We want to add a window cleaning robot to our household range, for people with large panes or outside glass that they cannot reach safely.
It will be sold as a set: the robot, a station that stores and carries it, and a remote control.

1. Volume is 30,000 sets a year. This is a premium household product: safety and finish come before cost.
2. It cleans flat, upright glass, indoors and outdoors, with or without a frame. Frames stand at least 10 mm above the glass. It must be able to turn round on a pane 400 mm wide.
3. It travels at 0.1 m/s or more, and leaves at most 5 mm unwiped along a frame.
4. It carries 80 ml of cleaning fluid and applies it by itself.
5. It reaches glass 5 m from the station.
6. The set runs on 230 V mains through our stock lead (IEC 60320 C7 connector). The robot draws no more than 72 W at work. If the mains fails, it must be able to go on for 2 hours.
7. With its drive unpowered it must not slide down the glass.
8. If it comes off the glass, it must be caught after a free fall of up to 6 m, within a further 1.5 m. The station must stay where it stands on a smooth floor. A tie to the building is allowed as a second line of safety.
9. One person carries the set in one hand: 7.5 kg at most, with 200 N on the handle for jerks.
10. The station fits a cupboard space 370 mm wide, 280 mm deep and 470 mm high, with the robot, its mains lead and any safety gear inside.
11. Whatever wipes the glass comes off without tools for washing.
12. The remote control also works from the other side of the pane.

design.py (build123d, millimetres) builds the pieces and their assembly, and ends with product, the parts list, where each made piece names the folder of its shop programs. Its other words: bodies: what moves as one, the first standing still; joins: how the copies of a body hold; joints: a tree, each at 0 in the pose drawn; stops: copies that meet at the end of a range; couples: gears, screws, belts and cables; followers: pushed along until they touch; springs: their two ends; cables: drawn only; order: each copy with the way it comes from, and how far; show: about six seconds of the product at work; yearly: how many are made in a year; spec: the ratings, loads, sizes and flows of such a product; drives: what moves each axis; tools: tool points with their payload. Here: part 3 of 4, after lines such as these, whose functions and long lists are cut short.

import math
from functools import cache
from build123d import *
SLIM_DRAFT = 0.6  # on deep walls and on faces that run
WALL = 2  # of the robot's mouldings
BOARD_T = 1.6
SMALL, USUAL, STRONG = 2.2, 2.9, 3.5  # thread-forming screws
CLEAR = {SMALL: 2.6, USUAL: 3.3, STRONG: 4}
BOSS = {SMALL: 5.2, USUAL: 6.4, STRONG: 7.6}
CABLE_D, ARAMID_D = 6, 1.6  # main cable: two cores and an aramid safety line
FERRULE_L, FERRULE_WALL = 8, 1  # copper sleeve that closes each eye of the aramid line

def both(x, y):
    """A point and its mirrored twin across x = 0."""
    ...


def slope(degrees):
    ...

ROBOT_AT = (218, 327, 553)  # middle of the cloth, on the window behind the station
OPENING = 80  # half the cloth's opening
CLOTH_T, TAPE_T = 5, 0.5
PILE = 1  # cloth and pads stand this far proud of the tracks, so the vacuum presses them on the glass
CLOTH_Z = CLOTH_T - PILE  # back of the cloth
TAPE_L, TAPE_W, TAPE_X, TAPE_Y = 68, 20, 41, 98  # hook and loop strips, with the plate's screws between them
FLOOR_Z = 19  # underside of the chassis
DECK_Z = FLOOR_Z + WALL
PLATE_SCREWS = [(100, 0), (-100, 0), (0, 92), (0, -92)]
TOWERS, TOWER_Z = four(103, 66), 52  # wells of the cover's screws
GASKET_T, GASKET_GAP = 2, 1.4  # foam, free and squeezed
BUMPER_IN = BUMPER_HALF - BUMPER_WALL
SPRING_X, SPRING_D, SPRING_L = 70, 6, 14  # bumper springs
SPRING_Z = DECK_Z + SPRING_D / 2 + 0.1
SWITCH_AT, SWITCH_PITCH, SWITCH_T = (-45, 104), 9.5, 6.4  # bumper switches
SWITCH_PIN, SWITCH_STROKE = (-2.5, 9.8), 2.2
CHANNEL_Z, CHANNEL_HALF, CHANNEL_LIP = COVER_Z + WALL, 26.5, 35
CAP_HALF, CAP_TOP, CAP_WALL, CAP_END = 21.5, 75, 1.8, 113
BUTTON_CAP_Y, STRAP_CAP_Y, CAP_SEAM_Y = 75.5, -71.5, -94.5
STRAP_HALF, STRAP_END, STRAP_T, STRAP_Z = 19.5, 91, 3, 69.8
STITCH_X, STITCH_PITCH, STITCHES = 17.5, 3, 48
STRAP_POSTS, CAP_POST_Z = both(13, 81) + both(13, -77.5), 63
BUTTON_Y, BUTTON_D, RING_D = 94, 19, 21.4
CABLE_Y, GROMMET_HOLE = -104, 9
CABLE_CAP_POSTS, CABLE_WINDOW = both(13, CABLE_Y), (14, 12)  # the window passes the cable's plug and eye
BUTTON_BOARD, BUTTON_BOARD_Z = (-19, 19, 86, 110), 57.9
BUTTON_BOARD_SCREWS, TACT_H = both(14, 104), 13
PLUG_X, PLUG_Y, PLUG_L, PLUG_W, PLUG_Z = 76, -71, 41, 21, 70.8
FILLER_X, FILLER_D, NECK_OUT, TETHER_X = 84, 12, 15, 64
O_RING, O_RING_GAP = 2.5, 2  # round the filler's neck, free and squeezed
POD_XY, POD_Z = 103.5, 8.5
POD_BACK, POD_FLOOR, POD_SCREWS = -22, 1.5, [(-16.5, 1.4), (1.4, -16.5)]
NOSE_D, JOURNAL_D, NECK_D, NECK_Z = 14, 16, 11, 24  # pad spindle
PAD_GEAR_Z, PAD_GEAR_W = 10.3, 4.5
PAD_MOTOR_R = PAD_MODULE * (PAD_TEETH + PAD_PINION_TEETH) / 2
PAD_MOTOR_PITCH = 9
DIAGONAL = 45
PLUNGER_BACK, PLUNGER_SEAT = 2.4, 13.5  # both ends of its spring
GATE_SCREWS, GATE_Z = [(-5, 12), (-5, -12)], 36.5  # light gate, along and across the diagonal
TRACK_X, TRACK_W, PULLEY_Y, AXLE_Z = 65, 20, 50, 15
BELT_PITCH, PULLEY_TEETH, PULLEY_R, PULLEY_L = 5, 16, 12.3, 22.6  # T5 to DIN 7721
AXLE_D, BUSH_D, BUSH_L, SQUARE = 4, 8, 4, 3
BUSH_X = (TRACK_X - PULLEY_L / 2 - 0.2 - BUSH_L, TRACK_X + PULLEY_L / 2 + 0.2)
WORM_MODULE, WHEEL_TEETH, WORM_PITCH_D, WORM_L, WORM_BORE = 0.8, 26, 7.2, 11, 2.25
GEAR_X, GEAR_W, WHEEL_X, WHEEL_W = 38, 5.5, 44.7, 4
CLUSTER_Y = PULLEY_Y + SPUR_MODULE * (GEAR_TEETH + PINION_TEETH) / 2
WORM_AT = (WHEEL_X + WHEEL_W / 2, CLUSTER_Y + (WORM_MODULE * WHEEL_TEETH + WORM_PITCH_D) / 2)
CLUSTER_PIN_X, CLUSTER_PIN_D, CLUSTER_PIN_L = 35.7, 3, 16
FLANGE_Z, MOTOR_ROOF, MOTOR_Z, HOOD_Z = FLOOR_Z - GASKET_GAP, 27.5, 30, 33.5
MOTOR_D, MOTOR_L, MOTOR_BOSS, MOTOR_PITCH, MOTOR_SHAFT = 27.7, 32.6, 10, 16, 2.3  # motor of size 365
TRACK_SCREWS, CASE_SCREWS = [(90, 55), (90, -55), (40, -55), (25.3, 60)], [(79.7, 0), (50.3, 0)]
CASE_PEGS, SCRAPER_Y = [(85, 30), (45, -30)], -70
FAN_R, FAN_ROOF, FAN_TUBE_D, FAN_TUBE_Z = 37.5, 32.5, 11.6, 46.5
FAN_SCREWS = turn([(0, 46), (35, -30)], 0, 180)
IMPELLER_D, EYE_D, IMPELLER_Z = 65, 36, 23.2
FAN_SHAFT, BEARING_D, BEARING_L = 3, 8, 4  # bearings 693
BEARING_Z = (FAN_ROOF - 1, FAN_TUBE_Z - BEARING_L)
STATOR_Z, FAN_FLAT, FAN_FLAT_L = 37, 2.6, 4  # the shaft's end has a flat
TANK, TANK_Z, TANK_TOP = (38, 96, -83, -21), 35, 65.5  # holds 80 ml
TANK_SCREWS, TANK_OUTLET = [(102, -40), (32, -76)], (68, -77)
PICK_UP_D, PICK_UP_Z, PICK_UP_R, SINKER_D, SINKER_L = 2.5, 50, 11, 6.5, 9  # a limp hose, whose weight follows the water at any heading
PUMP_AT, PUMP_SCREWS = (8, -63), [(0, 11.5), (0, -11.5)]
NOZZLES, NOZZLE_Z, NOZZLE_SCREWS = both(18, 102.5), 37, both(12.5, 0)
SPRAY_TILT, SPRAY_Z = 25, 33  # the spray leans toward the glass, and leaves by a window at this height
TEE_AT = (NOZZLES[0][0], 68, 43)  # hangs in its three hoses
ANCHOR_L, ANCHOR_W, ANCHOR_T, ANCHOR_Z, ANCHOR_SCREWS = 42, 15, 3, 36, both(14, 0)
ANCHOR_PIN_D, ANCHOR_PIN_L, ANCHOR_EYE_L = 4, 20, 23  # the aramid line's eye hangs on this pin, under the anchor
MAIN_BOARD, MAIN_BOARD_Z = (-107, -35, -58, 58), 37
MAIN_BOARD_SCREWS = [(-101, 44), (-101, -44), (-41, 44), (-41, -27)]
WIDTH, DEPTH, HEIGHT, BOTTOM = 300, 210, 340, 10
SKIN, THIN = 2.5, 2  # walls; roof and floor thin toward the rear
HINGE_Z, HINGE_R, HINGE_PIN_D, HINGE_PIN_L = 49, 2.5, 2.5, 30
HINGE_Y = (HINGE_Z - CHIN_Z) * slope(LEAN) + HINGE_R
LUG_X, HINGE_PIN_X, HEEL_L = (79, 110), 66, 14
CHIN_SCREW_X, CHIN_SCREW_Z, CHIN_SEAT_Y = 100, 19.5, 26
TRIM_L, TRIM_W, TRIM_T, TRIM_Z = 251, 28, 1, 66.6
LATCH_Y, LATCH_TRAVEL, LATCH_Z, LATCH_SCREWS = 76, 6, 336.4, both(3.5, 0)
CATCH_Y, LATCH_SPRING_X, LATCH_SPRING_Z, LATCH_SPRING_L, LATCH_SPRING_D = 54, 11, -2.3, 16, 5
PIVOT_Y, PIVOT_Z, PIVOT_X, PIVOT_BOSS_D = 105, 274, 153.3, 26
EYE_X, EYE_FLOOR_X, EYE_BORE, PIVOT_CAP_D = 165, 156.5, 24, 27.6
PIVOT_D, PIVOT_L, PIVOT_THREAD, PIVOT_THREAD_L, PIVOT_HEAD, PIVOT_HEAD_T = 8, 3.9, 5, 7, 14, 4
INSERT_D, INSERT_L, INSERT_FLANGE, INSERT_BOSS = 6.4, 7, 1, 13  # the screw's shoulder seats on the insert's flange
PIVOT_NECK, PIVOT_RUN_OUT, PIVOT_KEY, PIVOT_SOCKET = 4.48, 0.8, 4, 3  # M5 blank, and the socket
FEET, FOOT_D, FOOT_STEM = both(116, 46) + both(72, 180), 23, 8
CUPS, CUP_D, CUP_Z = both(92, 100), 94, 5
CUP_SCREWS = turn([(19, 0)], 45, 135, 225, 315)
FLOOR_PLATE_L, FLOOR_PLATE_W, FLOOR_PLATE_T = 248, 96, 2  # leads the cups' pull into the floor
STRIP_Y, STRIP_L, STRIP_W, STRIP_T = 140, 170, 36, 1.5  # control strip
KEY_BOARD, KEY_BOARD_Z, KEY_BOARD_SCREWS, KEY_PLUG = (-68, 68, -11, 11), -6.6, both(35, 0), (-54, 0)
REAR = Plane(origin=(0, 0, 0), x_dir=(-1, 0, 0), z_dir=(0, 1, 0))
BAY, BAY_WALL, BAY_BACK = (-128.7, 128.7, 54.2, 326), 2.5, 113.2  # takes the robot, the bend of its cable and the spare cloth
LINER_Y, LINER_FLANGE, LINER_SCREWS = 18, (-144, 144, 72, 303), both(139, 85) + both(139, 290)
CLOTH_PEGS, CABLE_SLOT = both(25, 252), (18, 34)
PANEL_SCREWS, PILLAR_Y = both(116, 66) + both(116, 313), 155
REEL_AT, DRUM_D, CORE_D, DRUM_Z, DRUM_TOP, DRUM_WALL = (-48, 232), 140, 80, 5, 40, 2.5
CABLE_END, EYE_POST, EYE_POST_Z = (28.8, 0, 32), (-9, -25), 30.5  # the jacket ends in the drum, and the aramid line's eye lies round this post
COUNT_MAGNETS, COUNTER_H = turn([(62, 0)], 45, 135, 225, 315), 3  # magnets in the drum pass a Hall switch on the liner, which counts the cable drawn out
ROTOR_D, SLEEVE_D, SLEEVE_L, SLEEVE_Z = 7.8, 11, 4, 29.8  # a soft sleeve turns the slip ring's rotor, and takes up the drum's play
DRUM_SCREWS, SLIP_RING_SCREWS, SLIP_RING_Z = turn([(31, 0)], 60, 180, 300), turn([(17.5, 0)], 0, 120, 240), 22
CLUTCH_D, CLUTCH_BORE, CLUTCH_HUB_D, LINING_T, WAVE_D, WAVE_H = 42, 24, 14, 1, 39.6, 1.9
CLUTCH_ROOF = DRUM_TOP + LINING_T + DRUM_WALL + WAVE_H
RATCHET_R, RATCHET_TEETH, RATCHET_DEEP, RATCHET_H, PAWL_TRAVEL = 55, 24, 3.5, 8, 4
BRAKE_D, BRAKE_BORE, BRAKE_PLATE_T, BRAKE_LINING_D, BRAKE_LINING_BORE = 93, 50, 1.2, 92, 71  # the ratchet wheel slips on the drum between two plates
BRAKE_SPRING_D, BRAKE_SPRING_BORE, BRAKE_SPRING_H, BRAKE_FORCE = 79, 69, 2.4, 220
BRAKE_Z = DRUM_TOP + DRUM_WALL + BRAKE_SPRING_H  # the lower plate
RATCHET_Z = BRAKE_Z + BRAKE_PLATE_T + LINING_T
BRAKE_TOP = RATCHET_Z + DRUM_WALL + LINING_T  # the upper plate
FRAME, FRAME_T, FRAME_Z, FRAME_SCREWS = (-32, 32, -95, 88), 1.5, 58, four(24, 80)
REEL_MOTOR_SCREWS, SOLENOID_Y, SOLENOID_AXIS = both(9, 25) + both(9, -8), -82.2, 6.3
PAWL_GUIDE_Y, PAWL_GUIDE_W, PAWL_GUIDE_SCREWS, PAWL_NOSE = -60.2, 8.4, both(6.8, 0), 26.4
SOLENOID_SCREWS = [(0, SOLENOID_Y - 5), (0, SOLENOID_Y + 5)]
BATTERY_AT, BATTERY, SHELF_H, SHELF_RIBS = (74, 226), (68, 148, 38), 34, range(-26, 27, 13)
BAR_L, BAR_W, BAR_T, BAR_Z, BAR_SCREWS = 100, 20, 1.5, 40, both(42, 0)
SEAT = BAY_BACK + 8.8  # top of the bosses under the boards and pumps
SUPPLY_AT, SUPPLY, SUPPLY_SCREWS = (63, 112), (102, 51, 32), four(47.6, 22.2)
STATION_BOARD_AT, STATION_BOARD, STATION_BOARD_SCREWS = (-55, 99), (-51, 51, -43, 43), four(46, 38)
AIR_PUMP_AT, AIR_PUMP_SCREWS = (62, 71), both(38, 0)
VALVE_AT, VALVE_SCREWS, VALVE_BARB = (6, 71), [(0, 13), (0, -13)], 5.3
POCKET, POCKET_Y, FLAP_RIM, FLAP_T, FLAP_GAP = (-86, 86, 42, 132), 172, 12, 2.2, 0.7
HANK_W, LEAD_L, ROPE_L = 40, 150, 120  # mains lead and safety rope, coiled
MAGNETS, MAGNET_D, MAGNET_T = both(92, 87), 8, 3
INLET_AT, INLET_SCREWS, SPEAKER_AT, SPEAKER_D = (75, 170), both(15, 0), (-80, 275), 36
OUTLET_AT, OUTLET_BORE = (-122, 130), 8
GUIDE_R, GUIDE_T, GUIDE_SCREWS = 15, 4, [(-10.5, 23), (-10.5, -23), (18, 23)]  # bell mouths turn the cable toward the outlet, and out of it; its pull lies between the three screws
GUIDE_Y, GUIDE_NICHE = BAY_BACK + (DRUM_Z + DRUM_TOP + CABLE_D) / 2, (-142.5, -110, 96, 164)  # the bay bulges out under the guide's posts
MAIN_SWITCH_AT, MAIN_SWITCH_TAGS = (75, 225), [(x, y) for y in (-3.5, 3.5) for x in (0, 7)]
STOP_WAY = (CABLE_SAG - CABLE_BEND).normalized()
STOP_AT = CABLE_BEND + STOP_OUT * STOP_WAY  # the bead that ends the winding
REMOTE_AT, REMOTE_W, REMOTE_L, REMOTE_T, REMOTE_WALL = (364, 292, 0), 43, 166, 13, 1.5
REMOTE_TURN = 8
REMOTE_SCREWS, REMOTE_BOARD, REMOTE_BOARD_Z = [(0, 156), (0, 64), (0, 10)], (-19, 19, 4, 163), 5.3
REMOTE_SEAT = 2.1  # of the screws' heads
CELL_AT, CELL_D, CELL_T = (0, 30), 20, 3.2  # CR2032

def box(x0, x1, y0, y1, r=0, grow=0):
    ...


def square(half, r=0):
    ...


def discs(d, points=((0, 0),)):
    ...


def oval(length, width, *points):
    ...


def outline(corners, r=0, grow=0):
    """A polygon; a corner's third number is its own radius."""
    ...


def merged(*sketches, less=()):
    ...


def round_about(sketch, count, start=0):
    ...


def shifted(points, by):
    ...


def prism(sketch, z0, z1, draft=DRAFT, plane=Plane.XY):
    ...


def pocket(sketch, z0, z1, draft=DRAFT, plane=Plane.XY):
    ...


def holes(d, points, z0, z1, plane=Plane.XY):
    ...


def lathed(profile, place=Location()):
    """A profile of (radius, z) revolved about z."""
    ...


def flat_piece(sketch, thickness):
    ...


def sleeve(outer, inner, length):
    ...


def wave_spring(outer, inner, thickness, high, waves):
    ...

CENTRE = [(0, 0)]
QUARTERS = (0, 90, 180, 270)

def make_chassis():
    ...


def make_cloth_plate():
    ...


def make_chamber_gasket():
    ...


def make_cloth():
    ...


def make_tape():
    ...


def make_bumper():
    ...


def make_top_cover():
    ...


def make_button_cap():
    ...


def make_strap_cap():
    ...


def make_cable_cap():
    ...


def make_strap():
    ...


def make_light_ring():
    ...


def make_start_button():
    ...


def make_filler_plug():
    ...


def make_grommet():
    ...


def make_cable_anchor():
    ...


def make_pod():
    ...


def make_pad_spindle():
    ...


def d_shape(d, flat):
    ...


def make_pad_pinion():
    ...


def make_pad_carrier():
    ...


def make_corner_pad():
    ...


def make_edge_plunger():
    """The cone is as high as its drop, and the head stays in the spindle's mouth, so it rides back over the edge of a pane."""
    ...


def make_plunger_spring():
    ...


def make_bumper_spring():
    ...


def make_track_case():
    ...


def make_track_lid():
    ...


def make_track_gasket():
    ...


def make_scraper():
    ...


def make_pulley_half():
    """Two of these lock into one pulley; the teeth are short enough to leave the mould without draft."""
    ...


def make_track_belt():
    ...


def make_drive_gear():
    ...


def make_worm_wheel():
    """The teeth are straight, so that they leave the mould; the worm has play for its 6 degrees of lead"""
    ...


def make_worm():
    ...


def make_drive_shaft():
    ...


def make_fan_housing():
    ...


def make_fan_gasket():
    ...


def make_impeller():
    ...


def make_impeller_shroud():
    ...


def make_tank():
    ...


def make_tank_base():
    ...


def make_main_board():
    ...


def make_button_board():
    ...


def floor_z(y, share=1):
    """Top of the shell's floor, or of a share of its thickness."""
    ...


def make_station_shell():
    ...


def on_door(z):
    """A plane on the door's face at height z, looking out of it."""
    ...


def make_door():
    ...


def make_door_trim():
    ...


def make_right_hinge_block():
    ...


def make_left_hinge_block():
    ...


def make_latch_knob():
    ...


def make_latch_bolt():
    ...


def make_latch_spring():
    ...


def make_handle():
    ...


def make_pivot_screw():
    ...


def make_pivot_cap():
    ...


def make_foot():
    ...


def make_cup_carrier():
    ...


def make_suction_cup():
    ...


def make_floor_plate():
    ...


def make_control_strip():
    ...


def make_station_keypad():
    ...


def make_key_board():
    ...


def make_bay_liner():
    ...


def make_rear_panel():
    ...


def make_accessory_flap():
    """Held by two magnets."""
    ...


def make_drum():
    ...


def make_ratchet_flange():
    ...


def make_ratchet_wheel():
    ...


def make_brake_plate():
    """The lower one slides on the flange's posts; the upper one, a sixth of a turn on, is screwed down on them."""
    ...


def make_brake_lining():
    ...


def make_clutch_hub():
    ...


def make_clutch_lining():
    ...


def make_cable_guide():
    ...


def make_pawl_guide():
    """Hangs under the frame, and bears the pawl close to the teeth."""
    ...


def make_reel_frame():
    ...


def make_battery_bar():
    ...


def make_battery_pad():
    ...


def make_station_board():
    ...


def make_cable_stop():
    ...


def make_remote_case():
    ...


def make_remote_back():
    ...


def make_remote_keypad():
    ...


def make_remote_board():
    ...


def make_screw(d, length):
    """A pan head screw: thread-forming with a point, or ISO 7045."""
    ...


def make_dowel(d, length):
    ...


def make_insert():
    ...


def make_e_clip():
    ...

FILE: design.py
def make_track_motor():
    bore, end = MOTOR_SHAFT / 2 + 0.03, MOTOR_L + 1.7
    with BuildPart() as motor:
        add(lathed([(bore, -2.4), (MOTOR_BOSS / 2, -2.4), (MOTOR_BOSS / 2, 0), (MOTOR_D / 2, 0), (MOTOR_D / 2, MOTOR_L, 0.8), (4, MOTOR_L), (4, end), (bore, end)]))
        prism(merged(discs(22), less=[discs(2 * bore)]), end, end + 1, 0)  # encoder board
        prism(box(-4, 4, -11, -7), end + 1, end + 4.5, 0)  # its plug
        holes(2.5, both(MOTOR_PITCH / 2, 0), 0, 3.5)
    return motor.part


def make_track_motor_shaft():
    tip, end = AXLE_Z - WORM_L / 2 - MOTOR_Z, MOTOR_L + 3.7
    with BuildPart() as shaft:
        prism(discs(MOTOR_SHAFT), tip, end, 0)  # the worm is pressed on flush with its tip
        prism(discs(MOTOR_SHAFT + 0.04), tip + 5, tip + 10, 0)  # crests of the knurl
        prism(discs(9), end, end + 2.5, 0)  # encoder magnet
    return shaft.part


def make_pad_motor():
    with BuildPart() as motor:
        prism(box(-6, 6, -5, 5), -9, 0, 0)
        prism(merged(discs(12), less=[box(-7, 7, 5, 7), box(-7, 7, -7, -5)]), -24, -9, 0)
        prism(merged(discs(5), box(3.8, 4.2, -0.9, 0.9), box(-4.2, -3.8, -0.9, 0.9)), -24, -25, 0)
        prism(merged(box(3.8, 4.2, -0.9, 0.9), box(-4.2, -3.8, -0.9, 0.9)), -25, -27, 0)
        prism(discs(4), 0, 0.8, 0)
        holes(3.06, CENTRE, -4.5, 0.8)
        holes(1.6, both(PAD_MOTOR_PITCH / 2, 0), -2, 0)
    return motor.part


def make_pad_motor_shaft():
    with BuildPart() as shaft:
        prism(discs(3), -4.5, 1, 0)
        prism(d_shape(3, 2.5), 1, 10, 0)
    return shaft.part


def make_light_gate():
    with BuildPart() as gate:
        prism(outline([(2.5, 7), (-3, 15), (-8, 15), (-8, -15), (-3, -15), (2.5, -7)], 1), 0, 1.6, 0)
        prism(round_about(box(-2.5, 2.5, 3, 6.5), 2), -6.5, 0, 0)
        prism(box(-7, -3, -4, 4), 1.6, 6, 0)  # plug
        holes(CLEAR[SMALL], GATE_SCREWS, 0, 1.6)
    return gate.part


def make_bumper_switch():
    with BuildPart() as switch:
        prism(box(-9.9, 9.9, -2.9, 7.3), 0, SWITCH_T, 0)
        prism(merged(*[box(x - 0.25, x + 0.25, -9.3, -2.9) for x in (-8, 0.8, 8)]), 1.6, 4.8, 0)
        holes(2.35, both(SWITCH_PITCH / 2, 0), 0, SWITCH_T)
        holes(2.1, [(-SWITCH_PIN[0], SWITCH_T / 2)], 4.2, 7.3, REAR)
    return switch.part


def make_switch_plunger():
    with BuildPart() as pin:
        prism(discs(2, [(-SWITCH_PIN[0], SWITCH_T / 2)]), 6.6, SWITCH_PIN[1], 0, REAR)
    return pin.part


def make_tact_switch():
    with BuildPart() as switch:
        prism(square(3), 0, 3.5, 0)
        holes(3.6, CENTRE, 1.75, 3.5)
    return switch.part


def make_tact_stem():
    with BuildPart() as stem:
        prism(discs(3.5), 2, TACT_H, 0)
    return stem.part

def make_fan_stator():
    pole = merged(box(6, 10, -1.2, 1.2), merged(discs(22), less=[discs(19.6)]) & box(0, 12, -4, 4))
    with BuildPart() as stator:
        prism(merged(discs(FAN_TUBE_D + 2.4), round_about(pole, 6), less=[discs(FAN_TUBE_D)]), 0, 8, 0)
        prism(round_about(box(7.2, 9.4, -2.6, 2.6), 6), -1, 9, 0)  # coils
    return stator.part


def make_fan_rotor():
    top, shaft = FAN_TUBE_Z - STATOR_Z, FAN_SHAFT / 2
    with BuildPart() as rotor:
        add(lathed([(0, IMPELLER_Z + 1.3 - STATOR_Z), (shaft, IMPELLER_Z + 1.3 - STATOR_Z), (shaft, top), (2.1, top), (2.1, top + 1), (13, top + 1), (13, 8), (11.3, 8), (11.3, 0), (14, 0), (14, top + 2.2, 1), (0, top + 2.2)]))
        pocket(box(-shaft, shaft, FAN_FLAT - shaft, shaft), IMPELLER_Z - STATOR_Z, IMPELLER_Z + FAN_FLAT_L + 0.2 - STATOR_Z, 0)
    return rotor.part


def barb(points, z0, z1, plane):
    """Spigots for a 2 x 4 hose, each with a barb at its end z1."""
    prism(discs(2.4, points), z0, z1, 0, plane)
    prism(discs(3.4, points), z1 - math.copysign(3, z1 - z0), z1, 8, plane)


def make_spray_nozzle():
    z = NOZZLE_Z - DECK_Z
    aim = Plane(origin=(0, 0, z), x_dir=(-1, 0, 0), z_dir=(0, 1, -slope(SPRAY_TILT)))
    with BuildPart() as nozzle:
        prism(merged(oval(31, 6), less=[discs(CLEAR[SMALL], NOZZLE_SCREWS)]), 0, WALL, 0)
        prism(box(-3, 3, -1.5, 1.5), WALL, z, 0)
        prism(discs(8), -3, 6, 0, aim)  # holds the check valve
        barb(CENTRE, -3, -9, aim)
        pocket(box(-2, 2, -0.4, 0.4), 6, 5, 0, aim)  # the slot that fans the jet
    return nozzle.part


def make_pick_up_hose():
    foot = TANK_Z + WALL
    with BuildLine(Plane.XZ) as path:
        Line((0, foot), (0, PICK_UP_Z))
        ThreePointArc((0, PICK_UP_Z), (-PICK_UP_R, PICK_UP_Z + PICK_UP_R), (-2 * PICK_UP_R, PICK_UP_Z))
        Line((-2 * PICK_UP_R, PICK_UP_Z), (-2 * PICK_UP_R, foot + 2 + SINKER_L / 2))
    with BuildPart() as hose:
        sweep(Pos(0, 0, foot) * merged(discs(PICK_UP_D), less=[discs(PICK_UP_D - 1)]), path.wire())
    return hose.part


def make_air_valve():
    bore = FILLER_D / 2 - 2
    with BuildPart() as valve:
        add(lathed([(0, -5), (1.2, 0), (bore + 0.1, 0), (bore + 0.1, -1.2), (2, -1.2), (0.5, -6.5), (0, -6.5)]))
    return valve.part


def make_o_ring():
    with BuildPart() as ring:
        Torus((NECK_OUT + O_RING) / 2, O_RING / 2)
    return ring.part


def make_tube_tee():
    with BuildPart() as tee:
        prism(discs(4.4), -5, 5, 0, REAR)
        prism(discs(4.2), -7, 0, 0, Plane.YZ)
    return tee.part


def make_stitching():
    """A row of stitches, each showing for two thirds of the pitch."""
    half = STITCHES * STITCH_PITCH / 2
    with BuildPart() as seam:
        prism(box(-0.1, 0.1, -half + 1, half - 1), 0, 0.04, 0)
        prism(merged(*[box(-0.3, 0.3, y - 1, y + 1) for k in range(STITCHES) for y in [(k + 0.5) * STITCH_PITCH - half]]), 0, 0.25, 0)
    return seam.part


def make_water_pump():
    with BuildPart() as pump:
        prism(merged(oval(6, 29), less=[discs(CLEAR[SMALL], PUMP_SCREWS)]), 0, WALL, 0)
        prism(box(-7, 8, -8, 8, 1), 0, 17, 0)
        prism(discs(15.4, [(0, 9)]), -27, -7, 0, Plane.YZ)
        barb([(4, 12), (-4, 12)], 8, 14, Plane.YZ)
    return pump.part


def make_reel_motor():
    with BuildPart() as motor:
        prism(box(-16, 16, -14.5, 31.5, 2), 0, 25, 0)
        prism(discs(24.4, [(0, 12.5)]), 31.5, 66, 0, REAR)
        prism(merged(box(-8, -7.5, 11, 14), box(7.5, 8, 11, 14)), 66, 70.5, 0, REAR)
        prism(discs(10), -0.8, 0, 0)
        holes(6.06, CENTRE, -0.8, 20)
        holes(3, REEL_MOTOR_SCREWS, 0, 5)
    return motor.part


def make_reel_motor_shaft():
    with BuildPart() as shaft:
        prism(discs(6), -1, 20, 0)
        prism(d_shape(6, 5.5), -14, -1, 0)
    return shaft.part


def make_solenoid():
    with BuildPart() as frame:
        prism(box(-6, 6, -10, 10), -11, 0, 0)
        pocket(merged(box(-7, 7, -12, -1), less=[discs(8.6, [(0, -SOLENOID_AXIS)])]), -9, 9, 0, REAR)
        holes(4.1, [(0, -SOLENOID_AXIS)], -4, 10, REAR)
        holes(2, [(0, 5), (0, -5)], -1, 0)
    return frame.part


def make_pawl():
    with BuildPart() as plunger:
        prism(discs(4, [(0, -SOLENOID_AXIS)]), -4, PAWL_NOSE, 0, REAR)
        prism(discs(7.2, [(0, -SOLENOID_AXIS)]), 12.8, 13.4, 0, REAR)
    return plunger.part


def make_slip_ring():
    with BuildPart() as ring:
        prism(discs(22), -20, 0, 0)
        prism(merged(discs(44), less=[discs(CLEAR[SMALL], SLIP_RING_SCREWS)]), 0, 2.4, 0)
        holes(ROTOR_D + 0.1, CENTRE, -16, 2.4)
    return ring.part


def make_slip_ring_rotor():
    with BuildPart() as rotor:
        prism(discs(ROTOR_D), -16, 12, 0)
    return rotor.part


def make_clutch_spring():
    return wave_spring(WAVE_D, WAVE_D - 6.4, 0.5, WAVE_H, 3)


def make_brake_spring():
    return wave_spring(BRAKE_SPRING_D, BRAKE_SPRING_BORE, 0.8, BRAKE_SPRING_H, 4)


def make_cable_coil():
    turns, r, low = 5, CORE_D / 2, DRUM_Z + DRUM_WALL
    pitch = (DRUM_TOP - low) / turns
    rim = [p for k in range(turns) for p in ((r + 3.5 * CABLE_D, low + k * pitch), (r + 4.3 * CABLE_D, low + (k + 0.5) * pitch, 2.4))]
    with BuildPart() as coil:
        add(lathed([(r, low, CABLE_D / 2), *rim, (r + 3.5 * CABLE_D, DRUM_TOP), (r, DRUM_TOP)]))
        prism(discs(CABLE_D + 0.04, [CABLE_END[1:]]), CABLE_END[0], r + 1, 0, Plane.YZ)  # its inner end
    return coil.part


def make_eye(pin, length):
    """The bared aramid line, laid round a pin on z and back on itself; it runs along x to the end of the jacket."""
    r, neck = pin / 2, length - FERRULE_L - 4
    inner, outer = [(0, r), (neck - 1, 0), (0, -r)], [(0, r + ARAMID_D), (neck, ARAMID_D), (length - 3, ARAMID_D), (length, 0.8), (length, -0.8), (length - 3, -ARAMID_D), (neck, -ARAMID_D), (0, -r - ARAMID_D)]
    with BuildPart() as eye:
        prism(merged(discs(pin + 2 * ARAMID_D), outline(outer), less=[discs(pin), outline(inner)]), -ARAMID_D / 2, ARAMID_D / 2, 0)
    return eye.part


def make_cable_ferrule():
    line = box(-ARAMID_D, ARAMID_D, -ARAMID_D / 2, ARAMID_D / 2)
    with BuildPart() as ferrule:
        prism(merged(offset(line, FERRULE_WALL, mode=Mode.PRIVATE), less=[line]), -FERRULE_L - 3.5, -3.5, 0, Plane.YZ)
    return ferrule.part


def make_battery():
    with BuildPart() as pack:
        Box(*BATTERY, align=(Align.CENTER, Align.CENTER, Align.MIN))
        fillet(pack.edges().filter_by(Axis.X), 9)
    return pack.part


def make_power_supply():
    x, y, high = SUPPLY[0] / 2, SUPPLY[1] / 2, SUPPLY[2]
    with BuildPart() as supply:
        prism(merged(box(-x, x, -y, y), less=[discs(CLEAR[USUAL], SUPPLY_SCREWS)]), 0, BOARD_T, 0)
        prism(merged(box(-14, 14, -13, 13), box(-30, 30, 19, 24), box(-30, 30, -24, -19)), BOARD_T, high - 2, 0)  # transformer and heat sinks
        prism(merged(discs(18, [(27, 0)]), discs(10, [(-24, 7), (-24, -7)])), BOARD_T, high, 0)
        prism(merged(box(42, 50, -7, 7), box(-50, -42, -9, 9)), BOARD_T, 12, 0)  # plugs
    return supply.part


def make_air_pump():
    with BuildPart() as pump:
        prism(merged(oval(84, 9), less=[discs(CLEAR[USUAL], AIR_PUMP_SCREWS)]), 0, WALL, 0)
        prism(discs(24.4, [(0, 13.5)]), -5, 30, 0, Plane.YZ)
        prism(discs(27, [(0, 13.5)]), -28, -5, 0, Plane.YZ)
        prism(discs(4.2, [(6, 19), (-6, 19)]), -35, -28, 0, Plane.YZ)
    return pump.part


def make_vent_valve():
    with BuildPart() as valve:
        prism(merged(oval(9, 34), less=[discs(CLEAR[USUAL], VALVE_SCREWS)]), 0, WALL, 0)
        prism(box(-7.6, 7.6, -8.5, 7.5, 1), WALL, 22, 0)
        prism(discs(4.2, [(-6, 19)]), 7, 13, 0, Plane.YZ)  # to the pump
        barb([(-6, 19)], -7, -13, Plane.YZ)  # to the sensor
        prism(discs(4.2, both(VALVE_BARB, 13)), 7.5, 13.5, 0, Plane.XZ)  # to the cups
    return valve.part


def make_inlet():
    with BuildPart() as inlet:
        prism(merged(oval(38, 15), less=[discs(CLEAR[USUAL], INLET_SCREWS)]), 0, 2.5, 0)
        prism(box(-10, 10, -6, 6, 2), -16, 0, 0)
        prism(merged(box(4, 4.6, -1.4, 1.4), box(-4.6, -4, -1.4, 1.4)), -23, -16, 0)
        pocket(merged(discs(8.7, both(4.3, 0)), less=[discs(2.36, both(4.3, 0))]), -13, 2.5, 0)  # IEC 60320 C8
    return inlet.part


def make_main_switch():
    with BuildPart() as switch:
        prism(box(-10.5, 10.5, -7.5, 7.5, 1), 0, 2, 0)
        prism(outline([(-7.5, 2), (7.5, 2), (7.5, 6), (0, 3.6), (-7.5, 2.6)]), -5, 5, 0, Plane.XZ)
        prism(box(-9.5, 9.5, -6.4, 6.4), -12, 0, 0)
        prism(merged(*[box(x - 0.4, x + 0.4, y - 2.4, y + 2.4) for x, y in MAIN_SWITCH_TAGS]), -19, -12, 0)
        for side in (1, -1):  # its catches
            prism(outline([(side * 9.4, -SKIN), (side * 10.1, -SKIN), (side * 9.4, -8)]), -4, 4, 0, Plane.XZ)
    return switch.part


def make_speaker():
    with BuildPart() as speaker:
        add(lathed([(0, -1.5), (SPEAKER_D / 2 - 2, -0.5), (SPEAKER_D / 2 - 2, 0), (SPEAKER_D / 2, 0), (SPEAKER_D / 2, -2.5), (9, -3.5), (9, -5.5), (0, -5.5)]))
    return speaker.part


def make_cell_retainer():
    half, sheet = CELL_D / 2 + 0.1, 0.25
    with BuildPart() as clip:
        prism(box(-half - sheet, half + sheet, -7.5, 7.5), -CELL_T - sheet, 0, 0)
        prism(box(-half - 1.5, half + 1.5, -2.5, 2.5), -sheet, 0, 0)  # solder tabs
        pocket(box(-half, half, -7.5, 7.5), -CELL_T, 0, 0)
    return clip.part


def make_hank(length):
    with BuildPart() as hank:
        prism(merged(oval(length, HANK_W), less=[oval(length - 28, 6)]), 0, 30, 0)
        fillet(hank.edges().filter_by(Plane.XY), 6)
    return hank.part


# ---- Where the copies stand
ROBOT = Location(ROBOT_AT, (90, 0, 0))
SIDES = [ROBOT, ROBOT * Rot(0, 0, 180)]  # right and left; also the upper and lower end
CORNERS = [ROBOT * Rot(0, 0, a) * Pos(POD_XY, POD_XY) for a in QUARTERS]
DIAGONALS = [c * Rot(0, 0, DIAGONAL) for c in CORNERS]
PAD_MOTORS = [d * Pos(-PAD_MOTOR_R, 0, DECK_Z) * Rot(0, 0, 90) * Rot(180, 0, 0) for d in DIAGONALS]
BEHIND = REAR.location
REEL = BEHIND * Pos(*REEL_AT, BAY_BACK)
STRIP = Pos(0, STRIP_Y, HEIGHT)
LATCH = Pos(0, LATCH_Y, LATCH_Z)
PIVOTS = [Pos(0, PIVOT_Y, PIVOT_Z) * Rot(0, a, 0) for a in (90, -90)]
REMOTE = Pos(REMOTE_AT) * Rot(0, 0, REMOTE_TURN) * Rot(90, 0, 0)
DRUM_EYE_WAY = Vector(CABLE_END[:2]) - Vector(EYE_POST)
DRUM_EYE, DRUM_EYE_L = REEL * Plane((*EYE_POST, CABLE_END[2]), x_dir=DRUM_EYE_WAY, z_dir=(0, 0, 1)).location, round(DRUM_EYE_WAY.length)
ANCHOR_EYE = ROBOT * Pos(0, CABLE_Y, ANCHOR_Z - ANCHOR_PIN_D / 2) * Rot(0, -90, 0)
ALONG_X, ALONG_Y, FLIP = Rot(0, 90, 0), Rot(-90, 0, 0), Rot(180, 0, 0)


def at(frame, points, z, turned=Location()):
    return [frame * Pos(x, y, z) * turned for x, y in points]


def each(frames, points, z, turned=Location()):
    return [place for frame in frames for place in at(frame, points, z, turned)]


def copies(piece, places):
    return [place * piece for place in places]


if __name__ == "__main__":
    small, usual, strong = make_screw(SMALL, 6.5), make_screw(USUAL, 9.5), make_screw(STRONG, 9.5)
    tape, cloth, magnet = make_tape(), make_cloth(), flat_piece(discs(MAGNET_D), MAGNET_T)
    tapes = each([ROBOT * Rot(0, 0, a) for a in QUARTERS], both(TAPE_X, TAPE_Y), CLOTH_Z)
    pulleys = [place for side, turned in ((-1, ALONG_X), (1, ALONG_X * FLIP)) for y in (PULLEY_Y, -PULLEY_Y) for place in each(SIDES, [(TRACK_X + side * PULLEY_L / 2, y)], AXLE_Z, turned)]
    switches = each(SIDES, [SWITCH_AT], DECK_Z)
    button = ROBOT * Pos(0, BUTTON_Y, BUTTON_BOARD_Z + BOARD_T)
    solenoid = REEL * Pos(0, SOLENOID_Y, FRAME_Z)
    assembly = Compound(children=[
        Location() * make_station_shell(),  # Station shell-1
        Location() * make_door(),  # Door-1
        on_door(TRIM_Z).location * Pos(0, 0, -TRIM_T) * make_door_trim(),  # Door trim-1
        Location() * make_right_hinge_block(),  # Right hinge block-1
        Location() * make_left_hinge_block(),  # Left hinge block-1
        *copies(make_dowel(HINGE_PIN_D, HINGE_PIN_L), [Pos(s * HINGE_PIN_X, HINGE_Y, HINGE_Z) * Rot(0, 90 * s, 0) for s in (1, -1)]),  # Hinge pin
        *copies(usual, at(BEHIND, both(-CHIN_SCREW_X, CHIN_SCREW_Z), CHIN_SEAT_Y - SKIN, FLIP)),  # Hinge screw
        LATCH * make_latch_knob(),  # Latch knob-1
        LATCH * make_latch_bolt(),  # Latch bolt-1
        LATCH * Pos(LATCH_SPRING_X, 0, LATCH_SPRING_Z) * ALONG_X * make_latch_spring(),  # Latch spring-1
        *copies(small, at(LATCH, LATCH_SCREWS, -WALL, FLIP)),  # Latch screw
        Pos(0, PIVOT_Y, PIVOT_Z) * make_handle(),  # Handle-1
        *copies(make_insert(), each(PIVOTS, CENTRE, PIVOT_X)),  # Pivot insert
        *copies(sleeve(16, 8.4, 0.5), each(PIVOTS, CENTRE, EYE_FLOOR_X + 0.1)),  # Pivot wave washer
        *copies(make_pivot_screw(), each(PIVOTS, CENTRE, PIVOT_X)),  # Pivot screw
        *copies(make_pivot_cap(), each(PIVOTS, CENTRE, EYE_X)),  # Pivot cap
        *copies(make_foot(), at(Location(), FEET, 0)),  # Foot
        *copies(make_cup_carrier(), at(Location(), CUPS, 0)),  # Cup carrier
        *copies(make_suction_cup(), at(Location(), CUPS, 0)),  # Suction cup
        Pos(0, CUPS[0][1], floor_z(CUPS[0][1])) * Rot(-SLIM_DRAFT, 0, 0) * make_floor_plate(),  # Floor plate-1
        *copies(make_screw(STRONG, 9.5), [Pos(x, y, floor_z(y - 3) + FLOOR_PLATE_T) for cup in CUPS for x, y in shifted(CUP_SCREWS, cup)]),  # Cup screw
        STRIP * make_control_strip(),  # Control strip-1
        STRIP * make_station_keypad(),  # Station keypad-1
        STRIP * Pos(0, 0, KEY_BOARD_Z) * make_key_board(),  # Key board-1
        *copies(small, at(STRIP, KEY_BOARD_SCREWS, KEY_BOARD_Z, FLIP)),  # Key board screw
        BEHIND * make_bay_liner(),  # Bay liner-1
        *copies(usual, at(BEHIND, LINER_SCREWS, LINER_Y + BAY_WALL)),  # Liner screw
        REEL * Pos(0, 0, SLIP_RING_Z) * make_slip_ring(),  # Slip ring-1
        REEL * Pos(0, 0, SLIP_RING_Z) * make_slip_ring_rotor(),  # Slip ring rotor-1
        REEL * Pos(0, 0, SLEEVE_Z) * sleeve(SLEEVE_D, ROTOR_D - 0.4, SLEEVE_L),  # Rotor sleeve-1
        *copies(make_screw(SMALL, 9.5), at(REEL, SLIP_RING_SCREWS, SLIP_RING_Z + 2.4)),  # Slip ring screw
        REEL * Pos(*COUNT_MAGNETS[2], 0) * flat_piece(box(-5, 5, -4, 4), COUNTER_H),  # Drum counter-1
        REEL * make_drum(),  # Drum-1
        *copies(flat_piece(discs(MAGNET_D), 1), at(REEL, COUNT_MAGNETS, DRUM_Z)),  # Counter magnet
        REEL * make_cable_coil(),  # Wound cable-1
        REEL * Pos(0, 0, DRUM_TOP) * make_clutch_lining(),  # Clutch lining-1
        REEL * make_clutch_hub(),  # Clutch hub-1
        REEL * Pos(0, 0, CLUTCH_ROOF - WAVE_H) * make_clutch_spring(),  # Clutch spring-1
        REEL * make_ratchet_flange(),  # Ratchet flange-1
        REEL * Pos(0, 0, DRUM_TOP + DRUM_WALL) * make_brake_spring(),  # Brake spring-1
        *copies(make_brake_plate(), [REEL * Pos(0, 0, BRAKE_Z) * Rot(0, 0, 60), REEL * Pos(0, 0, BRAKE_TOP)]),  # Brake plate
        *copies(make_brake_lining(), [REEL * Pos(0, 0, z - LINING_T) for z in (RATCHET_Z, BRAKE_TOP)]),  # Brake lining
        REEL * Pos(0, 0, RATCHET_Z) * make_ratchet_wheel(),  # Ratchet wheel-1
        *copies(make_screw(USUAL, 19), at(REEL, DRUM_SCREWS, BRAKE_TOP + BRAKE_PLATE_T)),  # Drum screw
        DRUM_EYE * make_eye(BOSS[STRONG], DRUM_EYE_L),  # Drum eye-1
        REEL * Pos(*EYE_POST, EYE_POST_Z) * FLIP * sleeve(11, 3.7, 0.8),  # Eye washer-1
        REEL * Pos(*EYE_POST, EYE_POST_Z - 0.8) * FLIP * strong,  # Eye screw-1
        REEL * Pos(0, 0, FRAME_Z) * make_reel_frame(),  # Reel frame-1
        *copies(strong, at(REEL, FRAME_SCREWS, FRAME_Z + FRAME_T)),  # Frame screw
        REEL * Pos(0, 0, FRAME_Z + FRAME_T) * make_reel_motor(),  # Reel motor-1
        REEL * Pos(0, 0, FRAME_Z + FRAME_T) * make_reel_motor_shaft(),  # Reel motor shaft-1
        *copies(make_screw(3, 5), at(REEL, REEL_MOTOR_SCREWS, FRAME_Z, FLIP)),  # Reel motor locking screw
        REEL * Pos(0, PAWL_GUIDE_Y, FRAME_Z) * make_pawl_guide(),  # Pawl guide-1
        *copies(usual, at(REEL, shifted(PAWL_GUIDE_SCREWS, (0, PAWL_GUIDE_Y)), FRAME_Z + FRAME_T)),  # Pawl guide screw
        solenoid * make_solenoid(),  # Pawl solenoid-1
        solenoid * Pos(0, PAWL_TRAVEL) * make_pawl(),  # Pawl plunger-1
        *copies(make_screw(2, 2.5), at(REEL, SOLENOID_SCREWS, FRAME_Z + FRAME_T)),  # Solenoid locking screw
        BEHIND * Pos(*BATTERY_AT, BAY_BACK) * make_battery(),  # Battery pack-1
        BEHIND * Pos(*BATTERY_AT, BAY_BACK + BAR_Z - 3) * make_battery_pad(),  # Battery pad-1
        BEHIND * Pos(*BATTERY_AT, BAY_BACK + BAR_Z) * make_battery_bar(),  # Battery bar-1
        *copies(strong, at(BEHIND, shifted(BAR_SCREWS, BATTERY_AT), BAY_BACK + BAR_Z + BAR_T)),  # Bar screw
        BEHIND * Pos(*SUPPLY_AT, SEAT) * make_power_supply(),  # Power supply-1
        *copies(usual, at(BEHIND, shifted(SUPPLY_SCREWS, SUPPLY_AT), SEAT + BOARD_T)),  # Supply screw
        BEHIND * Pos(*STATION_BOARD_AT, SEAT) * make_station_board(),  # Station board-1
        *copies(usual, at(BEHIND, shifted(STATION_BOARD_SCREWS, STATION_BOARD_AT), SEAT + BOARD_T)),  # Station board screw
        BEHIND * Pos(*AIR_PUMP_AT, SEAT) * make_air_pump(),  # Vacuum pump-1
        BEHIND * Pos(*VALVE_AT, SEAT) * make_vent_valve(),  # Vent valve-1
        *copies(usual, at(BEHIND, shifted(AIR_PUMP_SCREWS, AIR_PUMP_AT) + shifted(VALVE_SCREWS, VALVE_AT), SEAT + WALL)),  # Pump and valve screw
        BEHIND * Pos(*OUTLET_AT, GUIDE_Y) * make_cable_guide(),  # Cable guide-1
        *copies(make_screw(STRONG, 13), at(BEHIND, shifted(GUIDE_SCREWS, OUTLET_AT), GUIDE_Y + GUIDE_T)),  # Cable guide screw
        BEHIND * make_rear_panel(),  # Rear panel-1
        *copies(make_screw(STRONG, 13), at(BEHIND, PANEL_SCREWS, PILLAR_Y + SKIN)),  # Panel screw
        BEHIND * Pos(*INLET_AT, DEPTH) * make_inlet(),  # Mains inlet-1
        *copies(usual, at(BEHIND, shifted(INLET_SCREWS, INLET_AT), DEPTH + 2.5)),  # Inlet screw
        BEHIND * Pos(*SPEAKER_AT, DEPTH - SKIN) * make_speaker(),  # Speaker-1
        BEHIND * Pos(*MAIN_SWITCH_AT, DEPTH) * make_main_switch(),  # Main switch-1
        Plane(STOP_AT, z_dir=STOP_WAY).location * make_cable_stop(),  # Cable stop-1
        BEHIND * Pos(0, 0, DEPTH - FLAP_T) * make_accessory_flap(),  # Accessory flap-1
        *copies(magnet, at(BEHIND, MAGNETS, DEPTH - FLAP_T - MAGNET_T)),  # Flap magnet
        *copies(flat_piece(discs(MAGNET_D), 1), at(BEHIND, MAGNETS, DEPTH - FLAP_T)),  # Keeper magnet
        BEHIND * Pos(0, POCKET[2] + 0.6 + HANK_W / 2, POCKET_Y) * make_hank(LEAD_L),  # Mains lead-1
        BEHIND * Pos(0, POCKET[2] + 0.6 + 1.5 * HANK_W, POCKET_Y) * make_hank(ROPE_L),  # Safety rope-1
        ROBOT * make_chassis(),  # Chassis-1
        ROBOT * Pos(0, 0, FLOOR_Z - GASKET_T) * make_chamber_gasket(),  # Chamber gasket-1
        ROBOT * make_cloth_plate(),  # Cloth plate-1
        *copies(usual, at(ROBOT, PLATE_SCREWS, FLOOR_Z - WALL, FLIP)),  # Plate screw
        *copies(tape, [t * Pos(0, 0, TAPE_T) for t in tapes]),  # Hook tape
        *copies(tape, tapes),  # Loop tape
        *copies(cloth, [ROBOT * Pos(0, 0, -PILE), BEHIND * Pos(0, CLOTH_PEGS[0][1] + 2.2 - OPENING, BAY_BACK - BAY_WALL - CLOTH_T)]),  # Cloth
        *copies(make_track_case(), SIDES),  # Track case
        *copies(make_track_lid(), SIDES),  # Track lid
        *copies(make_track_gasket(), each(SIDES, CENTRE, FLANGE_Z - 0.3)),  # Track gasket
        *copies(make_scraper(), each(SIDES, [(TRACK_X, SCRAPER_Y)], 0)),  # Scraper
        *copies(usual, each(SIDES, CASE_SCREWS, AXLE_Z - WALL, FLIP)),  # Case screw
        *copies(make_screw(USUAL, 13), each(SIDES, TRACK_SCREWS, AXLE_Z - WALL, FLIP)),  # Track screw
        *copies(make_track_motor(), each(SIDES, [WORM_AT], MOTOR_Z)),  # Track motor
        *copies(make_track_motor_shaft(), each(SIDES, [WORM_AT], MOTOR_Z)),  # Track motor shaft
        *copies(make_screw(2.5, 5), each(SIDES, shifted(both(MOTOR_PITCH / 2, 0), WORM_AT), MOTOR_ROOF, FLIP)),  # Track motor locking screw
        *copies(make_worm(), each(SIDES, [WORM_AT], AXLE_Z - WORM_L / 2, Rot(0, 0, -90))),  # Worm
        *copies(make_worm_wheel(), each(SIDES, [(GEAR_X, CLUSTER_Y)], AXLE_Z, ALONG_X)),  # Worm wheel
        *copies(make_dowel(CLUSTER_PIN_D, CLUSTER_PIN_L), each(SIDES, [(CLUSTER_PIN_X, CLUSTER_Y)], AXLE_Z, ALONG_X)),  # Wheel pin
        *copies(sleeve(7, 3.2, 0.5), each(SIDES, [(WHEEL_X + WHEEL_W, CLUSTER_Y)], AXLE_Z, ALONG_X)),  # Thrust washer
        *copies(make_drive_gear(), each(SIDES, [(GEAR_X, PULLEY_Y)], AXLE_Z, ALONG_X)),  # Drive gear
        *copies(make_drive_shaft(), each(SIDES, [(GEAR_X, PULLEY_Y)], AXLE_Z, ALONG_X)),  # Drive shaft
        *copies(make_dowel(AXLE_D, 30), each(SIDES, [(TRACK_X - 15, -PULLEY_Y)], AXLE_Z, ALONG_X)),  # Idler shaft
        *copies(make_pulley_half(), pulleys),  # Pulley half
        *copies(sleeve(BUSH_D, AXLE_D + 0.04, BUSH_L), each(SIDES, [(x, y) for y in (PULLEY_Y, -PULLEY_Y) for x in BUSH_X], AXLE_Z, ALONG_X)),  # Bush
        *copies(make_track_belt(), each(SIDES, [(TRACK_X, 0)], AXLE_Z, ALONG_X)),  # Track belt
        ROBOT * make_fan_housing(),  # Fan housing-1
        ROBOT * Pos(0, 0, DECK_Z + GASKET_GAP - GASKET_T) * make_fan_gasket(),  # Fan gasket-1
        *copies(usual, at(ROBOT, FAN_SCREWS, DECK_Z + GASKET_GAP + 2.5)),  # Fan screw
        *copies(sleeve(BEARING_D, 6.4, BEARING_L), [ROBOT * Pos(0, 0, z) for z in BEARING_Z]),  # Fan bearing outer ring
        *copies(sleeve(4.8, FAN_SHAFT, BEARING_L), [ROBOT * Pos(0, 0, z) for z in BEARING_Z]),  # Fan bearing inner ring
        ROBOT * Pos(0, 0, STATOR_Z) * make_fan_stator(),  # Fan motor stator-1
        ROBOT * Pos(0, 0, STATOR_Z) * make_fan_rotor(),  # Fan motor rotor-1
        ROBOT * Pos(0, 0, IMPELLER_Z) * make_impeller(),  # Impeller-1
        ROBOT * Pos(0, 0, IMPELLER_Z) * make_impeller_shroud(),  # Impeller shroud-1
        *copies(make_pod(), CORNERS),  # Pod
        *copies(small, each(CORNERS, POD_SCREWS, DECK_Z)),  # Pod screw
        *copies(make_pad_spindle(), CORNERS),  # Pad spindle
        *copies(make_pad_carrier(), CORNERS),  # Pad carrier
        *copies(make_corner_pad(), each(CORNERS, CENTRE, -PILE)),  # Corner pad
        *copies(make_pad_motor(), PAD_MOTORS),  # Pad motor
        *copies(make_pad_motor_shaft(), PAD_MOTORS),  # Pad motor shaft
        *copies(make_screw(1.6, 3), each(PAD_MOTORS, both(PAD_MOTOR_PITCH / 2, 0), WALL - 0.5)),  # Pad motor locking screw
        *copies(make_pad_pinion(), each(PAD_MOTORS, CENTRE, DECK_Z - PAD_GEAR_Z - PAD_GEAR_W)),  # Pad pinion
        *copies(make_edge_plunger(), CORNERS),  # Edge plunger
        *copies(make_plunger_spring(), each(CORNERS, CENTRE, PLUNGER_BACK)),  # Plunger spring

        *copies(make_e_clip(), each(DIAGONALS, CENTRE, NECK_Z)),  # Plunger clip
        *copies(make_light_gate(), each(DIAGONALS, CENTRE, GATE_Z)),  # Light gate
        *copies(small, each(DIAGONALS, GATE_SCREWS, GATE_Z + 1.6)),  # Gate screw
        ROBOT * make_bumper(),  # Bumper-1
        *copies(make_bumper_spring(), each(SIDES, both(SPRING_X, BUMPER_IN - SPRING_L), SPRING_Z, ALONG_Y)),  # Bumper spring
        *copies(make_bumper_switch(), switches),  # Bumper switch
        *copies(make_switch_plunger(), switches),  # Switch plunger
        *copies(make_screw(SMALL, 13), each(switches, both(SWITCH_PITCH / 2, 0), SWITCH_T)),  # Switch screw
        ROBOT * make_tank(),  # Tank-1
        ROBOT * Pos(FILLER_X, PLUG_Y, PLUG_Z - WALL - O_RING_GAP / 2) * make_o_ring(),  # Filler seal-1
        ROBOT * make_tank_base(),  # Tank base-1
        ROBOT * Pos(*TANK_OUTLET) * make_pick_up_hose(),  # Pick-up hose-1
        ROBOT * Pos(TANK_OUTLET[0] - 2 * PICK_UP_R, TANK_OUTLET[1], TANK_Z + WALL + 2) * sleeve(SINKER_D, PICK_UP_D - 0.2, SINKER_L),  # Pick-up weight-1
        *copies(usual, at(ROBOT, TANK_SCREWS, TANK_Z + WALL)),  # Tank screw
        ROBOT * Pos(*PUMP_AT, DECK_Z) * make_water_pump(),  # Water pump-1
        ROBOT * Pos(TEE_AT) * make_tube_tee(),  # Tube tee-1
        *copies(make_spray_nozzle(), at(ROBOT, NOZZLES, DECK_Z)),  # Spray nozzle
        *copies(small, at(ROBOT, shifted(PUMP_SCREWS, PUMP_AT), DECK_Z + WALL) + each(at(ROBOT, NOZZLES, DECK_Z), NOZZLE_SCREWS, WALL)),  # Spray screw
        ROBOT * Pos(0, 0, MAIN_BOARD_Z) * make_main_board(),  # Main board-1
        *copies(usual, at(ROBOT, MAIN_BOARD_SCREWS, MAIN_BOARD_Z + BOARD_T)),  # Main board screw
        ROBOT * Pos(0, CABLE_Y, ANCHOR_Z) * make_cable_anchor(),  # Cable anchor-1
        *copies(make_screw(STRONG, 13), at(ROBOT, shifted(ANCHOR_SCREWS, (0, CABLE_Y)), ANCHOR_Z + ANCHOR_T)),  # Anchor screw
        ANCHOR_EYE * Pos(0, 0, -ANCHOR_PIN_L / 2) * make_dowel(ANCHOR_PIN_D, ANCHOR_PIN_L),  # Anchor pin-1
        ANCHOR_EYE * make_eye(ANCHOR_PIN_D, ANCHOR_EYE_L),  # Anchor eye-1
        *copies(make_cable_ferrule(), [ANCHOR_EYE * Pos(ANCHOR_EYE_L, 0), DRUM_EYE * Pos(DRUM_EYE_L, 0)]),  # Cable ferrule
        ROBOT * make_top_cover(),  # Top cover-1
        *copies(usual, at(ROBOT, TOWERS, TOWER_Z - WALL, FLIP)),  # Cover screw
        ROBOT * Pos(0, 0, STRAP_Z) * make_strap(),  # Strap-1
        *copies(make_stitching(), at(ROBOT, both(STITCH_X, (BUTTON_CAP_Y + STRAP_CAP_Y) / 2), STRAP_Z + STRAP_T)),  # Stitching
        ROBOT * make_button_cap(),  # Button cap-1
        ROBOT * make_strap_cap(),  # Strap cap-1
        ROBOT * make_cable_cap(),  # Cable cap-1
        ROBOT * Pos(0, CABLE_Y, CAP_TOP) * make_grommet(),  # Grommet-1
        *copies(usual, at(ROBOT, STRAP_POSTS + CABLE_CAP_POSTS, CAP_POST_Z - WALL, FLIP)),  # Cap screw
        ROBOT * Pos(0, BUTTON_Y, CHANNEL_Z) * make_light_ring(),  # Light ring-1
        ROBOT * Pos(0, 0, BUTTON_BOARD_Z) * make_button_board(),  # Button board-1
        *copies(small, at(ROBOT, BUTTON_BOARD_SCREWS, BUTTON_BOARD_Z, FLIP)),  # Button board screw
        button * make_tact_switch(),  # Start switch-1
        button * make_tact_stem(),  # Start switch stem-1
        button * Pos(0, 0, TACT_H) * make_start_button(),  # Start button-1
        ROBOT * Pos(PLUG_X, PLUG_Y, PLUG_Z) * make_filler_plug(),  # Filler plug-1
        ROBOT * Pos(FILLER_X, PLUG_Y, PLUG_Z - 1.5) * make_air_valve(),  # Air valve-1
        REMOTE * make_remote_case(),  # Remote case-1
        REMOTE * make_remote_back(),  # Remote back-1
        REMOTE * Pos(0, 0, REMOTE_T - REMOTE_WALL) * make_remote_keypad(),  # Remote keypad-1
        REMOTE * Pos(0, 0, REMOTE_BOARD_Z) * make_remote_board(),  # Remote board-1
        REMOTE * Pos(*CELL_AT, REMOTE_BOARD_Z - CELL_T) * flat_piece(discs(CELL_D), CELL_T),  # Coin cell-1
        REMOTE * Pos(*CELL_AT, REMOTE_BOARD_Z) * make_cell_retainer(),  # Cell retainer-1
        *copies(make_screw(SMALL, 9.5), at(REMOTE, REMOTE_SCREWS, REMOTE_SEAT, FLIP)),  # Remote screw
    ])


# ---- The product
def spot(frame, x=0, y=0, z=0):
    return [round(v, 4) for v in (frame * Pos(x, y, z)).position]


def way(frame, x=0, y=0, z=0):
    return [round(v, 6) for v in (frame * Pos(x, y, z)).position - frame.position]


def named(piece, *numbers):
    return [f"{piece}-{n}" for n in numbers]


def first(piece, count):
    return named(piece, *range(1, count + 1))


def made(name, material, finish, **more):
    return {name: {"folder": name.lower().replace(" ", "_"), "material": material, "finish": finish, **more}}


def bought(name, what, material=None, finish=None, grams=None, **more):
    words = {"bought": what, "material": material, "finish": finish, "grams": grams, **more}
    return {name: {k: v for k, v in words.items() if v is not None}}


def tapped(d, pitch, points, z0, z1):
    return [{"male": False, "d": d, "pitch": pitch, "from": [x, y, z0], "to": [x, y, z1]} for x, y in points]


def put(names, towards=None, travel=None, **more):
    step = {"put": names.split(", ") if isinstance(names, str) else names, **more}
    return {**step, "from": towards, "travel": travel} if towards else step


def group(name, *steps):
    return {"group": name, "steps": list(steps)}


def joint(name, kind, on, moves, where, axis, limits=None, **more):
    return {"name": name, "type": kind, "on": on, "moves": moves, "at": where, "axis": axis, **({"range": limits} if limits else {}), **more}


BLACK, GREY, TEAL, WHITE = "#323234 plastic", "#8e8e90 plastic", "#1aa9b8 plastic", "white plastic"
# The worm's 6.3 degrees of lead pass 40%: 10 mN m x 78 x 0.4 x 0.95 = 0.3 N m at the axle, 47 N from both tracks
TRACK_MOTOR = "brushed DC motor 365, 20 V, 10 mN m at 7000 rpm, 11.5 W, knurled 2.3 mm shaft, with Hall encoder and suppression capacitors"
PAD_MOTOR = "spur gear motor 12 x 10, 12 V, 200 rpm, 0.015 N m, 3 mm D shaft"
FAN_MOTOR = "frameless three-phase brushless outrunner motor 2208, 4 poles, 45 W, 20000 rpm from 16 to 24 V, 3 mm shaft with flat"
FAN_BEARING = "sealed stainless ball bearing S693-2RS, 3 x 8 x 4"
REEL_MOTOR = "self-locking worm gear motor, 24 V, 40 rpm, 0.55 N m, with Hall encoder, 6 mm D shaft"
SOLENOID = "locking solenoid 24 V, 3 W, frame 20 x 12 x 11, stroke 4, bolt 4 x 13, with return spring"
SLIP_RING = "capsule slip ring 22 mm, 2 x 5 A, with flange"
MICROSWITCH = "sealed microswitch with long-stroke plunger, 20 x 10 x 6.4, trips at 0.8, stroke 2.2, gold contacts, 0.1 A"
TACT = "tactile switch 6 x 6 x 13, surface mount, 1.6 N"
TAPE = "hook and loop tape 20 mm"
ARAMID = "aramid line 1.6 mm of the tether, bared and laid into an eye"
SCREWS = {
    "TAPPING 2.2x6.5": "Latch, Key board, Pod, Gate, Spray, Button board",
    "TAPPING 2.2x9.5": "Slip ring, Remote",
    "TAPPING 2.2x13": "Switch",
    "TAPPING 2.9x9.5": "Hinge, Liner, Pawl guide, Supply, Station board, Pump and valve, Inlet, Plate, Case, Fan, Tank, Main board, Cover, Cap",
    "TAPPING 2.9x13": "Track",
    "TAPPING 2.9x19": "Drum",
    "TAPPING 3.5x9.5": "Cup, Frame, Bar, Eye",
    "TAPPING 3.5x13": "Cable guide, Panel, Anchor",
    "ISO7045 M3x5": "Reel motor locking",  # the machine screws have a nylon patch
    "ISO7045 M2.5x5": "Track motor locking",
    "ISO7045 M2x2.5": "Solenoid locking",
    "ISO7045 M1.6x3": "Pad motor locking",
}
PIECES = [
    made("Station shell", "ABS V0", BLACK), made("Door", "ABS", BLACK), made("Door trim", "PC", "#2b2b2d plastic"),
    made("Right hinge block", "PA6-GF30", "black plastic"), made("Left hinge block", "PA6-GF30", "black plastic"),
    made("Latch knob", "acetal (POM)", GREY), made("Latch bolt", "acetal (POM)", "black plastic"), made("Latch spring", "stainless steel 304", "stainless steel"),
    made("Handle", "aluminium A380", "#d4d4d6 paint"), made("Pivot screw", "cold-heading steel C10C", "zinc steel", threads=[{"male": True, "d": PIVOT_THREAD, "pitch": 0.8, "from": [0, 0, -PIVOT_RUN_OUT], "to": [0, 0, -PIVOT_THREAD_L]}]),
    made("Pivot cap", "silicone", "#e2fbfa plastic"), made("Foot", "rubber EPDM", "black rubber"), made("Cup carrier", "PA6-GF30", "black plastic"), made("Suction cup", "rubber NBR", "black rubber"),
    made("Control strip", "ABS", "black plastic"), made("Station keypad", "silicone", GREY), made("Key board", "FR4", "green"),
    made("Bay liner", "ABS V0", BLACK), made("Drum", "acetal (POM)", WHITE), made("Ratchet flange", "acetal (POM)", WHITE), made("Clutch hub", "PA6-GF30", "black plastic"), made("Clutch lining", "felt", "grey felt"),
    made("Ratchet wheel", "PA6-GF30", "black plastic"), made("Brake plate", "galvanised steel DX51D", "zinc steel"), made("Brake lining", "cork", "cork"),
    made("Pawl guide", "PA6-GF30", "black plastic"), made("Cable guide", "acetal (POM)", WHITE),
    made("Floor plate", "galvanised steel DX51D", "zinc steel"), made("Reel frame", "galvanised steel DX51D", "zinc steel"), made("Battery bar", "galvanised steel DX51D", "zinc steel"), made("Battery pad", "foam", "black foam"), made("Station board", "FR4", "green"),
    made("Rear panel", "ABS V0", BLACK), made("Accessory flap", "ABS", BLACK), made("Cable stop", "TPE", "black rubber"),
    made("Chassis", "PC-ABS", "black plastic"), made("Chamber gasket", "foam", "black foam"), made("Cloth plate", "ABS", "black plastic"), made("Cloth", "fabric", "#12c4d6 fabric"),
    made("Track case", "PA6-GF30", "#55585c plastic"), made("Track lid", "PA6-GF30", "#55585c plastic"), made("Track gasket", "foam", "black foam"), made("Scraper", "TPE", "grey rubber"),
    made("Worm", "stainless steel 303", "stainless steel"), made("Worm wheel", "PA6-GF30", "#e9dfc2 plastic"), made("Drive gear", "acetal (POM)", WHITE), made("Drive shaft", "stainless steel 304", "stainless steel"),
    made("Pulley half", "acetal (POM)", WHITE),
    made("Fan housing", "PBT-GF30", "#55585c plastic"), made("Fan gasket", "foam", "black foam"), made("Impeller", "PA6-GF30", "#b8bcc0 plastic"), made("Impeller shroud", "PA6-GF30", "#b8bcc0 plastic"),
    made("Pod", "ABS", BLACK), made("Pad spindle", "acetal (POM)", "black plastic"), made("Pad pinion", "PA6", "#e9dfc2 plastic"), made("Pad carrier", "PA6", BLACK), made("Corner pad", "fabric", "#3fb8c4 fabric"),
    made("Edge plunger", "PA6", "black plastic"), made("Plunger spring", "stainless steel 304", "stainless steel"), made("Bumper", "ABS", BLACK), made("Bumper spring", "stainless steel 304", "stainless steel"),
    made("Tank", "ABS", "clear"), made("Tank base", "ABS", "clear"), made("Main board", "FR4", "green"), made("Cable anchor", "stainless steel 304", "stainless steel"),
    made("Top cover", "ABS", BLACK), made("Strap", "leather", "#cd8747 leather"), made("Button cap", "ABS", GREY), made("Strap cap", "ABS", GREY), made("Cable cap", "ABS", GREY),
    made("Light ring", "PC", TEAL), made("Button board", "FR4", "green"), made("Start button", "acetal (POM)", "#a4a4a6 plastic"), made("Filler plug", "silicone", "#2b7c88 plastic"),
    made("Remote case", "ABS", "black plastic"), made("Remote back", "ABS", "black plastic"), made("Remote keypad", "silicone", "#2a2a2c plastic"), made("Remote board", "FR4", "green"),
    *[bought(f"{use} screw", size) for size, uses in SCREWS.items() for use in uses.split(", ")],
    bought("Hinge pin", "grooved pin 2.5 x 30, ISO 8741", "stainless steel", "stainless steel", 1.15), bought("Wheel pin", "ISO2338 3x16"), bought("Thrust washer", "ISO7089 M3"), bought("Idler shaft", "ISO2338 4x30", "stainless steel", "stainless steel"), bought("Anchor pin", "ISO2338 4x20", "stainless steel", "stainless steel"), bought("Plunger clip", "DIN6799 3.2"), bought("Filler seal", "ORING 15x2.5", "rubber EPDM"),
    bought("Pivot insert", "flanged heat-set insert M5, 7 long, for a 6.4 hole", "brass", "brass", 0.9, threads=tapped(PIVOT_THREAD, 0.8, CENTRE, -INSERT_FLANGE - 0.5, -INSERT_L)),
    bought("Pivot wave washer", "DIN137 M8"), bought("Flap magnet", "MAGNET 8x3"), bought("Keeper magnet", "MAGNET 8x1"), bought("Counter magnet", "MAGNET 8x1"),
    bought("Drum counter", "Hall switch on a board, 10 x 8 x 3, 3.3 V", "FR4", "green", 0.5),
    bought("Track belt", "timing belt T5, 20 wide, endless, 280 long, 56 teeth, with aramid cords and a ribbed rubber back", "rubber", "grey rubber", 20),
    bought("Bush", "sintered bronze bush 4 x 8 x 4", "sintered bronze", "bronze", 1),
    bought("Main switch", "snap-in rocker switch 21 x 15, two poles, 10 A, 30 V DC", "nylon", "black plastic", 5),
    bought("Grommet", "rubber grommet, bore 6, for a 9 mm hole in a 1.8 mm wall", "rubber", "black rubber", 0.3),
    bought("Hook tape", TAPE, "nylon", "black plastic", 0.45), bought("Loop tape", TAPE, "fabric", "white fabric", 0.35),
